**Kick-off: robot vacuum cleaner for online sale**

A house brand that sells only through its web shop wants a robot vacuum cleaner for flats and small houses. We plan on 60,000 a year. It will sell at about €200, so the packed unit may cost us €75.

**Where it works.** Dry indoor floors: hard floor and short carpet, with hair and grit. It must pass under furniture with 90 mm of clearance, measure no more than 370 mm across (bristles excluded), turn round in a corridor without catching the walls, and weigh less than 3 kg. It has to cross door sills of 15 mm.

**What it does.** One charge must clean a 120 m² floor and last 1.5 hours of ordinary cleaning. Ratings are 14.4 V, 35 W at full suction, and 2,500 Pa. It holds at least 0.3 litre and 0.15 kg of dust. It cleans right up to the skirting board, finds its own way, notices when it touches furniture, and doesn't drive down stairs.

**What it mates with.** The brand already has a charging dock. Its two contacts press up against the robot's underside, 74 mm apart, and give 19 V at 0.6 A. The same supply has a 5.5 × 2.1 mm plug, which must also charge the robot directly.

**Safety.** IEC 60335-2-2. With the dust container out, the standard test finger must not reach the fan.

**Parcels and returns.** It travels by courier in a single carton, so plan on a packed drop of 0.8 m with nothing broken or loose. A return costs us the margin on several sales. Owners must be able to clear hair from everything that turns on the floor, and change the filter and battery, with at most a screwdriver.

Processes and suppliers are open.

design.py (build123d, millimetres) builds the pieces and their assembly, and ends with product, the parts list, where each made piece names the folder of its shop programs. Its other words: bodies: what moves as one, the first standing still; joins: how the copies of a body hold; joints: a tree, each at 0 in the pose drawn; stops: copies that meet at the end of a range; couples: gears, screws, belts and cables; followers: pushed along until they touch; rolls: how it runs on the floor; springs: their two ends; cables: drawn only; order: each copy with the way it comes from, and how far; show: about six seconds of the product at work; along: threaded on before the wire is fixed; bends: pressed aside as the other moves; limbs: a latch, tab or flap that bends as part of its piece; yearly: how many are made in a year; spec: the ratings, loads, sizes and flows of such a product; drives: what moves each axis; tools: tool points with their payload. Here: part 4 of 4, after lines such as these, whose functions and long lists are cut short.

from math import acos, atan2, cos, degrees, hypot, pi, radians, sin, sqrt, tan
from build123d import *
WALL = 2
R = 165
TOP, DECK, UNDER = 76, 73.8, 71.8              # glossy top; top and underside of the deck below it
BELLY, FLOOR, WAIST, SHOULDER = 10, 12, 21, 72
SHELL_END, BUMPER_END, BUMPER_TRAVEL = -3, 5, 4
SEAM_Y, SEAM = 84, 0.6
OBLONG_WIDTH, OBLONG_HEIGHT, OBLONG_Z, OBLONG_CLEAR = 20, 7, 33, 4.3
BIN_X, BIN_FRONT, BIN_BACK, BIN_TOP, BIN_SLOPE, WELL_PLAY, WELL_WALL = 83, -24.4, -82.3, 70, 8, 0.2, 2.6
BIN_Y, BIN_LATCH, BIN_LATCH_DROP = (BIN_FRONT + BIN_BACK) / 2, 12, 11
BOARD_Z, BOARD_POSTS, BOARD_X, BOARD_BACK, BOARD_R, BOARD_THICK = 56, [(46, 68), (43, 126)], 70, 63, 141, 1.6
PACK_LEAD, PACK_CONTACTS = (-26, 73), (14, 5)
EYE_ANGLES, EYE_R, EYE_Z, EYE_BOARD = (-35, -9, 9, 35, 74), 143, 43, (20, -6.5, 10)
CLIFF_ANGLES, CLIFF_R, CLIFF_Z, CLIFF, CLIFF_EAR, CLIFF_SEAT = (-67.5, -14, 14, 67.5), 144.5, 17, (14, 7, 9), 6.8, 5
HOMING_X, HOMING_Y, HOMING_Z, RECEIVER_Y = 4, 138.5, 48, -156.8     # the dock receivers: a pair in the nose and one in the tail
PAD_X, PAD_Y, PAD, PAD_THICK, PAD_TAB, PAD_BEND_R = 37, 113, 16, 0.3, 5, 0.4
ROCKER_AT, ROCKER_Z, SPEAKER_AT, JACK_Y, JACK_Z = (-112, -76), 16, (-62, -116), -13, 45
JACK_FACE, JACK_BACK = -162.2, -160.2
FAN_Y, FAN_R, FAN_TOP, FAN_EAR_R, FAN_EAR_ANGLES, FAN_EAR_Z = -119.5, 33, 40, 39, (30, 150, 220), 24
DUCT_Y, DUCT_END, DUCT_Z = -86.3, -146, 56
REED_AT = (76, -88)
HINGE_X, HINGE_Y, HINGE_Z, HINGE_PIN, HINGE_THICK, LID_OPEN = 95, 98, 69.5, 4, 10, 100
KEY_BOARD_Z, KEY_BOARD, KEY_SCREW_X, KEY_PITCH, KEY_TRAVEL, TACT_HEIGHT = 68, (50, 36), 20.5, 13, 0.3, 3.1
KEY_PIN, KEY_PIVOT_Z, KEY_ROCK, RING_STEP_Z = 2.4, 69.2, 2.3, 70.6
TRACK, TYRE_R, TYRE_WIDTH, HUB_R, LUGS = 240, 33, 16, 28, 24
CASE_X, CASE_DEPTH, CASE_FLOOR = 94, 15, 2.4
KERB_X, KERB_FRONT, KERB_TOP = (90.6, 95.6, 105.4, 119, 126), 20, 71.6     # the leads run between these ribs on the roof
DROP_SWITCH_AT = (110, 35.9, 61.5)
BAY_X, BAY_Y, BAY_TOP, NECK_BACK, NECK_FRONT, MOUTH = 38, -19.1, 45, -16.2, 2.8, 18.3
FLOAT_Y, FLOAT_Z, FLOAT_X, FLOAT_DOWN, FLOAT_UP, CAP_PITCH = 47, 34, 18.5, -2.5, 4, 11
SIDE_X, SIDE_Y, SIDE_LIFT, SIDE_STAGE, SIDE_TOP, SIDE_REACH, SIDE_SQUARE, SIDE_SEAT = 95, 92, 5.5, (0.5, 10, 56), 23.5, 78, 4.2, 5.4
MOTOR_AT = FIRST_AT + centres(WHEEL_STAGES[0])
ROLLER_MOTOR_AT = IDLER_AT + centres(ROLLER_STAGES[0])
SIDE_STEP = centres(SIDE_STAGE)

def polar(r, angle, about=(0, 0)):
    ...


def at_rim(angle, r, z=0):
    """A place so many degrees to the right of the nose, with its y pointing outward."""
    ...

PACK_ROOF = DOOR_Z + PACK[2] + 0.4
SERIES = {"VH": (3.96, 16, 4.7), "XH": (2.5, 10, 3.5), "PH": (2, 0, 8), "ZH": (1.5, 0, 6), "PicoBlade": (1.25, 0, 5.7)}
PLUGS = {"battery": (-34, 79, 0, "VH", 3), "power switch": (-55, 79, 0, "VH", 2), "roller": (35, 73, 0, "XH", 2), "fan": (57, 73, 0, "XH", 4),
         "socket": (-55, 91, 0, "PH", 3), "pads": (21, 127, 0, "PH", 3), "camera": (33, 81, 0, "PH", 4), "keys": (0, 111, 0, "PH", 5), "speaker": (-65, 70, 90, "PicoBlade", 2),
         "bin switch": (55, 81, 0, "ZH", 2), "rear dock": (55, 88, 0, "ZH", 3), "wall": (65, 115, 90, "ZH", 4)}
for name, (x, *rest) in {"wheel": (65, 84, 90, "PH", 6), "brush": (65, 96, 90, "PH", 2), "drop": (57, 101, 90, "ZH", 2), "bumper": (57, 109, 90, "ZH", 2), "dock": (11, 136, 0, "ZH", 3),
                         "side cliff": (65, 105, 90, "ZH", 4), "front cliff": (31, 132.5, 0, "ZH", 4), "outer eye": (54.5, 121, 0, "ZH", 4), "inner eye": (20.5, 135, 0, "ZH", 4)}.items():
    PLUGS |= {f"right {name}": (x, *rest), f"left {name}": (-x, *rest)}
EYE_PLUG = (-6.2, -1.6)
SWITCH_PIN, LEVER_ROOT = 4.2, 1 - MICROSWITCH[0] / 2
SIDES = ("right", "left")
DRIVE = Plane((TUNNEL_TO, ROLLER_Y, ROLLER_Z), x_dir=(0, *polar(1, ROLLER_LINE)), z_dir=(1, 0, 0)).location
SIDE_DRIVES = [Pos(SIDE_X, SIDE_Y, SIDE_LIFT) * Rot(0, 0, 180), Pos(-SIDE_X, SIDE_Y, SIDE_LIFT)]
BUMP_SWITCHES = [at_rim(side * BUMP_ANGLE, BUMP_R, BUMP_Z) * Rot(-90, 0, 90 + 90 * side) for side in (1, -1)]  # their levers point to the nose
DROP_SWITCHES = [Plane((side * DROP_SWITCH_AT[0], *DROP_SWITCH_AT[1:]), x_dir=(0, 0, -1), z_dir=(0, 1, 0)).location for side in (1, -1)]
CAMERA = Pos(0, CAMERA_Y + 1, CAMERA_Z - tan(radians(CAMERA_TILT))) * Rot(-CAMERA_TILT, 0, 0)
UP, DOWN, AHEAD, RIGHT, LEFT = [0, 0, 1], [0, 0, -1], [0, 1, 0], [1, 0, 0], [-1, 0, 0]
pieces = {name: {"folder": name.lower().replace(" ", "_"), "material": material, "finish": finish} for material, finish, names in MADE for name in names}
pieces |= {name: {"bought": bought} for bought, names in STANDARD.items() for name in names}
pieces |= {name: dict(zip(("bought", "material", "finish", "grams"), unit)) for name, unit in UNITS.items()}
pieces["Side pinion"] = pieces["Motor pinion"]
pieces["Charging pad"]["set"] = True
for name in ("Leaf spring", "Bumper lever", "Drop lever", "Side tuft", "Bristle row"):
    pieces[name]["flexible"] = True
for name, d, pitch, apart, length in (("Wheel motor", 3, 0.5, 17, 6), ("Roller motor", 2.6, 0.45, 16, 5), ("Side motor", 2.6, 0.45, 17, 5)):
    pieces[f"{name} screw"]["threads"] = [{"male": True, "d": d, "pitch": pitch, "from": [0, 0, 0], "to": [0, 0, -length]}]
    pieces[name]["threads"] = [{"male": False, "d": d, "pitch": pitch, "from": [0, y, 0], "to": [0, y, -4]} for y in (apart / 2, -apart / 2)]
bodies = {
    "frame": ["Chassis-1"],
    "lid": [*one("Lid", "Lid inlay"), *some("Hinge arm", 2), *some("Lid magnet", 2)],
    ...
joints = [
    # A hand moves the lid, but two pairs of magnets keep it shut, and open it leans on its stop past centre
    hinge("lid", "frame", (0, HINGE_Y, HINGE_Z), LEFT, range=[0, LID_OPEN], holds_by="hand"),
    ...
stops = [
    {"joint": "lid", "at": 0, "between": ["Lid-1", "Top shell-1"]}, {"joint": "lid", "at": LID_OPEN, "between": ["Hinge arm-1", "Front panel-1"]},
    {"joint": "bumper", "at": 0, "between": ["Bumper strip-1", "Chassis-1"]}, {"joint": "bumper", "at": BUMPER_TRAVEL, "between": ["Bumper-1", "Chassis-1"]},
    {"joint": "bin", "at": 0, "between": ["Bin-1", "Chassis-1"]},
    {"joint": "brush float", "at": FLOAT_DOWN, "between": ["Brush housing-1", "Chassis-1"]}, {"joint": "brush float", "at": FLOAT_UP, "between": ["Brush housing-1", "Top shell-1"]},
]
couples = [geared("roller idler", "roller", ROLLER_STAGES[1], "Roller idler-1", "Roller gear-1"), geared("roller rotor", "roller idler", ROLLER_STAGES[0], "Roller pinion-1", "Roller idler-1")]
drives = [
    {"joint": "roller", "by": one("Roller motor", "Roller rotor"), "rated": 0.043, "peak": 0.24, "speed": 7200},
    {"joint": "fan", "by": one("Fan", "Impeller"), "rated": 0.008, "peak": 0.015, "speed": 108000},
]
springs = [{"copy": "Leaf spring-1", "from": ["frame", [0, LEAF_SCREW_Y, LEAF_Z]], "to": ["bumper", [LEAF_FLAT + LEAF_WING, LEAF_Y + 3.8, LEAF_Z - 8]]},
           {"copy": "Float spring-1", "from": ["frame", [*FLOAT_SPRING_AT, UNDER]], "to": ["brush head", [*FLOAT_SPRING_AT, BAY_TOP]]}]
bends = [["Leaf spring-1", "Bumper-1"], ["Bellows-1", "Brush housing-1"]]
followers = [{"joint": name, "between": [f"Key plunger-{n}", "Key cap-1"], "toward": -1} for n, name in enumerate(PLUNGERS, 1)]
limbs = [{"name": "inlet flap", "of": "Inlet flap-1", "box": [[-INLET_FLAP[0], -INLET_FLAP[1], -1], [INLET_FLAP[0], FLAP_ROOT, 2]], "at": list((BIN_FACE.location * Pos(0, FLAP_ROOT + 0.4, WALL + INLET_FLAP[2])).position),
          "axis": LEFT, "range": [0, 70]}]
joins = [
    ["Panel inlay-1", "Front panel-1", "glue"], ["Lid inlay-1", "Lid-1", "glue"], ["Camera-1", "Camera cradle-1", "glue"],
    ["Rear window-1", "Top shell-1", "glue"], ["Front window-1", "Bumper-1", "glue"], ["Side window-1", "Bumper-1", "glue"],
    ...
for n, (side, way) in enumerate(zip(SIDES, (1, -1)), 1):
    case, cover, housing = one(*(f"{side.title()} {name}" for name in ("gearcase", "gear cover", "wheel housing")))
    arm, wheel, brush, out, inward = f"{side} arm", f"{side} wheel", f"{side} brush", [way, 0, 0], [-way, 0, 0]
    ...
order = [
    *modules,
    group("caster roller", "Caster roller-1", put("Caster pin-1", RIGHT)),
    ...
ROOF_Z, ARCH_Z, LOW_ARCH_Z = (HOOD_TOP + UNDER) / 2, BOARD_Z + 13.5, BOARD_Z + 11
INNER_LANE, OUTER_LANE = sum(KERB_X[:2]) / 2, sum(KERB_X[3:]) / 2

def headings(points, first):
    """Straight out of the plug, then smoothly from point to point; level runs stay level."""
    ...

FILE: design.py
def lead(plug, d, colour, *way, body="frame", ends=([], [])):
    """A harness from its socket on the main board, through its plug and along those points: the return, and beside it the others. Its far end rides on that body."""
    x, y, turn, series, pins = PLUGS[plug]
    pitch, behind, above = SERIES[series]
    board = BOARD_Z + BOARD_THICK
    first = Vector(0, -1, 0) if behind else Vector(UP)
    points = [Vector(p) for p in ((x, y, board + above * bool(behind)), (x, y - behind, board + above), *way)]
    asides = []
    for heading in headings(points, first)[2:]:
        aside = heading.cross(Vector(UP))
        asides.append(aside.normalized() if aside.length > 0.4 or not asides else asides[-1])
    row = Vector(*polar(pitch * (pins - 1) / 2, turn))
    row *= 1 if row.dot(asides[0]) > 0 else -1
    wires = []
    for side, finish, end in zip((-1, 1), ("black", colour), sorted(ends, key=lambda end: sum(p.dot(asides[-1]) for p in end))):
        path = [*(p + row * side for p in points[:2]), *(p + aside * side * (d + 0.05) / 2 for p, aside in zip(points[2:], asides)), *end]
        wires.append({"d": d, "finish": f"{finish} plastic",
                      "through": [[body if k >= len(path) - 2 else "frame", [round(v, 2) for v in p], [round(v, 3) for v in w]] for k, (p, w) in enumerate(zip(path, headings(path, first)))]})
    return wires


def terminals(place, apart, z, before):
    """The last two points of the wires to a pair of terminals."""
    return [[(place * Pos(side * apart, 0, z + step)).position for step in (before, 0)] for side in (1, -1)]


def eye_plug(angle, z=0):
    return tuple((at_rim(angle, EYE_R, EYE_Z + BOARD_THICK + z) * Pos(*EYE_PLUG)).position)


def cliff_plug(angle, z=0):
    return (*polar(CLIFF_R, 90 - angle), CLIFF_Z + CLIFF[2] + 4 + z)


def flipped(way, *points):
    return [(way * x, y, z) for x, y, z in points]


def lane(x):
    """Over a wheel housing, between two of its ribs."""
    return [(x, y, ROOF_Z) for y in (KERB_FRONT + 3, KERB_FRONT - 5, -28, -36)]


harnesses = [
    lead("battery", 1.6, "red", (-34, 56, 62), (-31, 50, 58.5), (PACK_LEAD[0] - 1, 55, 54.5), ends=terminals(Pos(*PACK_LEAD, PACK_ROOF + WALL + 1.5) * Rot(90, 0, 0), 2.5, 4, 4.5)),
    lead("roller", 1.4, "red", (33, 55, 61), (24, 47, 60), (17, 36, 57), body="brush head", ends=terminals(DRIVE * Pos(ROLLER_MOTOR_AT, 0), 10.3, -41, -7)),
    # These three lie in loops, so that they can be plugged in while the top shell is raised
    lead("camera", 0.8, "white", (32, 76, ARCH_Z), (29, 65, ROOF_Z), (18, 58, ROOF_Z), (-5, 59, ROOF_Z), (-32, 55, ROOF_Z), (-45, 42, ROOF_Z), (-38, 31, ROOF_Z), (-28, 38, ROOF_Z),
         (-24, 49, ROOF_Z), (-13, 53, ROOF_Z), (-8, 48, 65), tuple((CAMERA * Pos(-8, 6, 6)).position)),
    lead("keys", 1.2, "white", (-2, 116, ARCH_Z), (-15, 123, ROOF_Z), (-34, 121, ROOF_Z), (-41, 111, ROOF_Z), (-31, 106, ROOF_Z), (-14, 106, LOW_ARCH_Z), (-5, 105, 64),
         (0, 99.5, 63), (0, SEAM_Y + 13, KEY_BOARD_Z - BOARD_THICK)),
    lead("socket", 1.2, "red", (-58, 87, ARCH_Z), (-74, 68, ROOF_Z), (-87, 53, ROOF_Z), (-98, 49, ROOF_Z), (-114, 48.5, ROOF_Z), (-123, 37, ROOF_Z), *lane(-OUTER_LANE - 1.3),
         (-124, -50, 63), (-126, -63, 48), (-132, -54, 36), (-134, -36, 38), (-135.5, -21, 43), (-142, JACK_Y, JACK_Z), (JACK_FACE + 13, JACK_Y, JACK_Z)),
    lead("fan", 1.2, "blue", (59, 56, 62.5), (73, 48, 69), (88, 38, ROOF_Z), *lane(INNER_LANE), (94, -54, 62), (88, -88, 42), (50, -114, 32), (FAN_R, FAN_Y, 32)),
    lead("power switch", 1.6, "red", (-57, 55, 63), (-72, 44, 68), (-88, 34, ROOF_Z), *lane(-INNER_LANE), (-101, -57, 61), (-110, -72, 49),
         ends=terminals(Pos(*ROCKER_AT), 3.5, ROCKER_Z + 17.1, 7)),
    lead("speaker", 0.9, "white", (-68, 67, LOW_ARCH_Z), (-84, 50, ROOF_Z), (-98, 45, ROOF_Z), (-112, 45, ROOF_Z), (-120, 35, ROOF_Z), *lane(1.4 - OUTER_LANE),
         (-116, -54, 62), (-92, -92, 40), (*SPEAKER_AT, 25), (*SPEAKER_AT, FLOOR + 5.5)),
    lead("bin switch", 0.8, "white", (57, 77, LOW_ARCH_Z), (70, 61, ROOF_Z), (87, 46, ROOF_Z), (98, 43, ROOF_Z), (112, 43, ROOF_Z), (119.5, 35, ROOF_Z), *lane(OUTER_LANE - 1.2),
         (114, -55, 63), (93, -85, 47), (REED_AT[0] + 1, REED_AT[1] - 2, 36), (*REED_AT, FLOOR + 16)),
    lead("rear dock", 0.9, "yellow", (58, 85, LOW_ARCH_Z + 1), (74, 63, ROOF_Z), (88, 49, ROOF_Z), (98, 45.5, ROOF_Z), (113, 45.5, ROOF_Z), (122, 36, ROOF_Z), *lane(OUTER_LANE + 1.2),
         (118, -56, 62), (97, -92, 54), (40, -148, 49), (6, -158.5, 45), (0, RECEIVER_Y - 2, OBLONG_Z + 3)),
    lead("wall", 1, "yellow", (68, 112, LOW_ARCH_Z), (73, 90, ROOF_Z), (79, 68, ROOF_Z), (87, 53, ROOF_Z), (98, 48.5, ROOF_Z), (116, 48.5, ROOF_Z), (130, 45, 62),
         eye_plug(EYE_ANGLES[4], 8), eye_plug(EYE_ANGLES[4])),
    lead("pads", 1.2, "red", (19, 131, ARCH_Z), (14, 141, 68), (11, 145, 59), (10, 142, 52.5), (9, 131, 49), (3, 125, 44), ends=terminals(Pos(0, PAD_Y + 7), PAD_X, FLOOR + PAD_THICK, 20)),
]
for side, way, bump, drop, drive in zip(SIDES, (1, -1), BUMP_SWITCHES, DROP_SWITCHES, SIDE_DRIVES):
    outer_eye, inner_eye, side_cliff, front_cliff = (way * angle for angle in (EYE_ANGLES[3], EYE_ANGLES[2], CLIFF_ANGLES[3], CLIFF_ANGLES[2]))
    tabs = [[(drive * Pos(2 * SIDE_STEP + x, -way * y, SIDE_TOP + WALL + 21.3)).position for y in (8, 1.2)] for x in (12.5, -12.5)]
    harnesses += [
        lead(f"{side} wheel", 1.8, "yellow", *flipped(way, (69.5, 83, ARCH_Z), (74.5, 78, 63), (72, 71, 53), (61, 67, 49), (51, 61, 47), (49, MOTOR_AT + 2, 43), (CASE_X - 37.5, MOTOR_AT, TYRE_R + 9)),
             body=f"{side} arm"),
        lead(f"{side} drop", 0.8, "white", *flipped(way, (58, 97, LOW_ARCH_Z), (61, 80, ROOF_Z), (72, 61, ROOF_Z), (90, 41, ROOF_Z), (99, 28, ROOF_Z), (107, 26, ROOF_Z), (DROP_SWITCH_AT[0], 28.5, 68.5)),
             ends=terminals(drop * Pos(-SWITCH_PIN / 2, 0), SWITCH_PIN / 2, -3, -3)),
        lead(f"{side} brush", 1.1, "red", *flipped(way, (69, 97, ARCH_Z), (73.5, 101, 64), (73, 106, 55)), ends=tabs),
        lead(f"{side} side cliff", 1, "green", *flipped(way, (68.5, 103, LOW_ARCH_Z), (76, 88, ARCH_Z), (82, 69, ROOF_Z), (88, 57, ROOF_Z), (98, 53, ROOF_Z), (115, 54, ROOF_Z), (127, 56, 60)),
             cliff_plug(side_cliff, 12), cliff_plug(side_cliff)),
        lead(f"{side} front cliff", 1, "green", *flipped(way, (33, 136, LOW_ARCH_Z), (37, 141, 59), (37, 141, 44)), cliff_plug(front_cliff, 6), cliff_plug(front_cliff)),
        lead(f"{side} outer eye", 1, "yellow", *flipped(way, (58, 122, LOW_ARCH_Z), (73, 120, 62)), eye_plug(outer_eye, 7), eye_plug(outer_eye)),
        lead(f"{side} inner eye", 1, "yellow", *flipped(way, (20.5, 139, LOW_ARCH_Z), (20.5, 144.5, 59), (20, 143.5, 52)), eye_plug(inner_eye)),
        lead(f"{side} bumper", 0.8, "white", *flipped(way, (61, 110, LOW_ARCH_Z), (72.5, 112, 62), (72, 114, 51), (65, 116, 41)), ends=terminals(bump, SWITCH_PIN, -3, -4)),
        lead(f"{side} dock", 0.9, "yellow", *flipped(way, (9.5, 139.5, LOW_ARCH_Z), (6, 144.5, 61), (HOMING_X, 143, 54.5), (HOMING_X, HOMING_Y + 2.5, HOMING_Z + 3))),
    ]
cables = [wire for harness in harnesses for wire in harness]

WORK = {"roller": 2880, "right brush": 720, "left brush": 720, "fan": 7200}

product = {
    "name": "Robotika robot vacuum",
    "yearly": 60000,
    "pieces": pieces, "bodies": bodies, "joins": joins, "joints": joints, "stops": stops, "couples": couples, "drives": drives,
    "springs": springs, "bends": bends, "followers": followers, "limbs": limbs, "cables": cables, "order": order,
    "rolls": {"along": AHEAD, "wheels": [["right wheel", "Tyre-1"], ["left wheel", "Tyre-2"], ["caster roller", "Caster roller-1"]]},
    "tools": [{"on": "Bin-1", "at": [0, BIN_Y, 30], "payload_kg": 0.15}],
    "show": [
        {"move": {"key": -KEY_ROCK}, "seconds": 0.2}, {"move": {"key": 0}, "seconds": 0.2},
        {"move": {"roll": 400, **WORK}, "seconds": 2, "steady": True},
        {"move": {"bumper": BUMPER_TRAVEL, "brush float": FLOAT_UP}, "seconds": 0.3},
        {"move": {"bumper": 0, "brush float": 0, "caster swivel": 180, "roll": 300}, "seconds": 0.9},
        {"move": {"lid": LID_OPEN}, "seconds": 1}, {"move": {"bin": 70}, "seconds": 0.8}, {"move": {"bin": 0}, "seconds": 0.6}, {"move": {"lid": 0}, "seconds": 0.8},
    ],
    # 35 W is drawn at full suction; the pack's 37 Wh last 1.5 hours at the usual 24 W.
    "spec": {"size": [2 * R, 2 * R, TOP], "grams": 2500, "volts": 14.4, "watts": 35, "run_hours": 1.5,
             "flows": [{"of": "air", "bar": 0.025, "in": [0, BAY_Y + 8, 38], "out": [0, BIN_FRONT - 20, 45], "open": {"inlet flap": 70}, "bore": 8},  # from the roller into the bin
                       {"of": "air", "bar": 0.025, "in": [0, BIN_BACK - 12, DUCT_Z], "out": [FAN_R - 3, FAN_Y - 22, 30], "bore": 5}]},  # from the filter through the fan
}
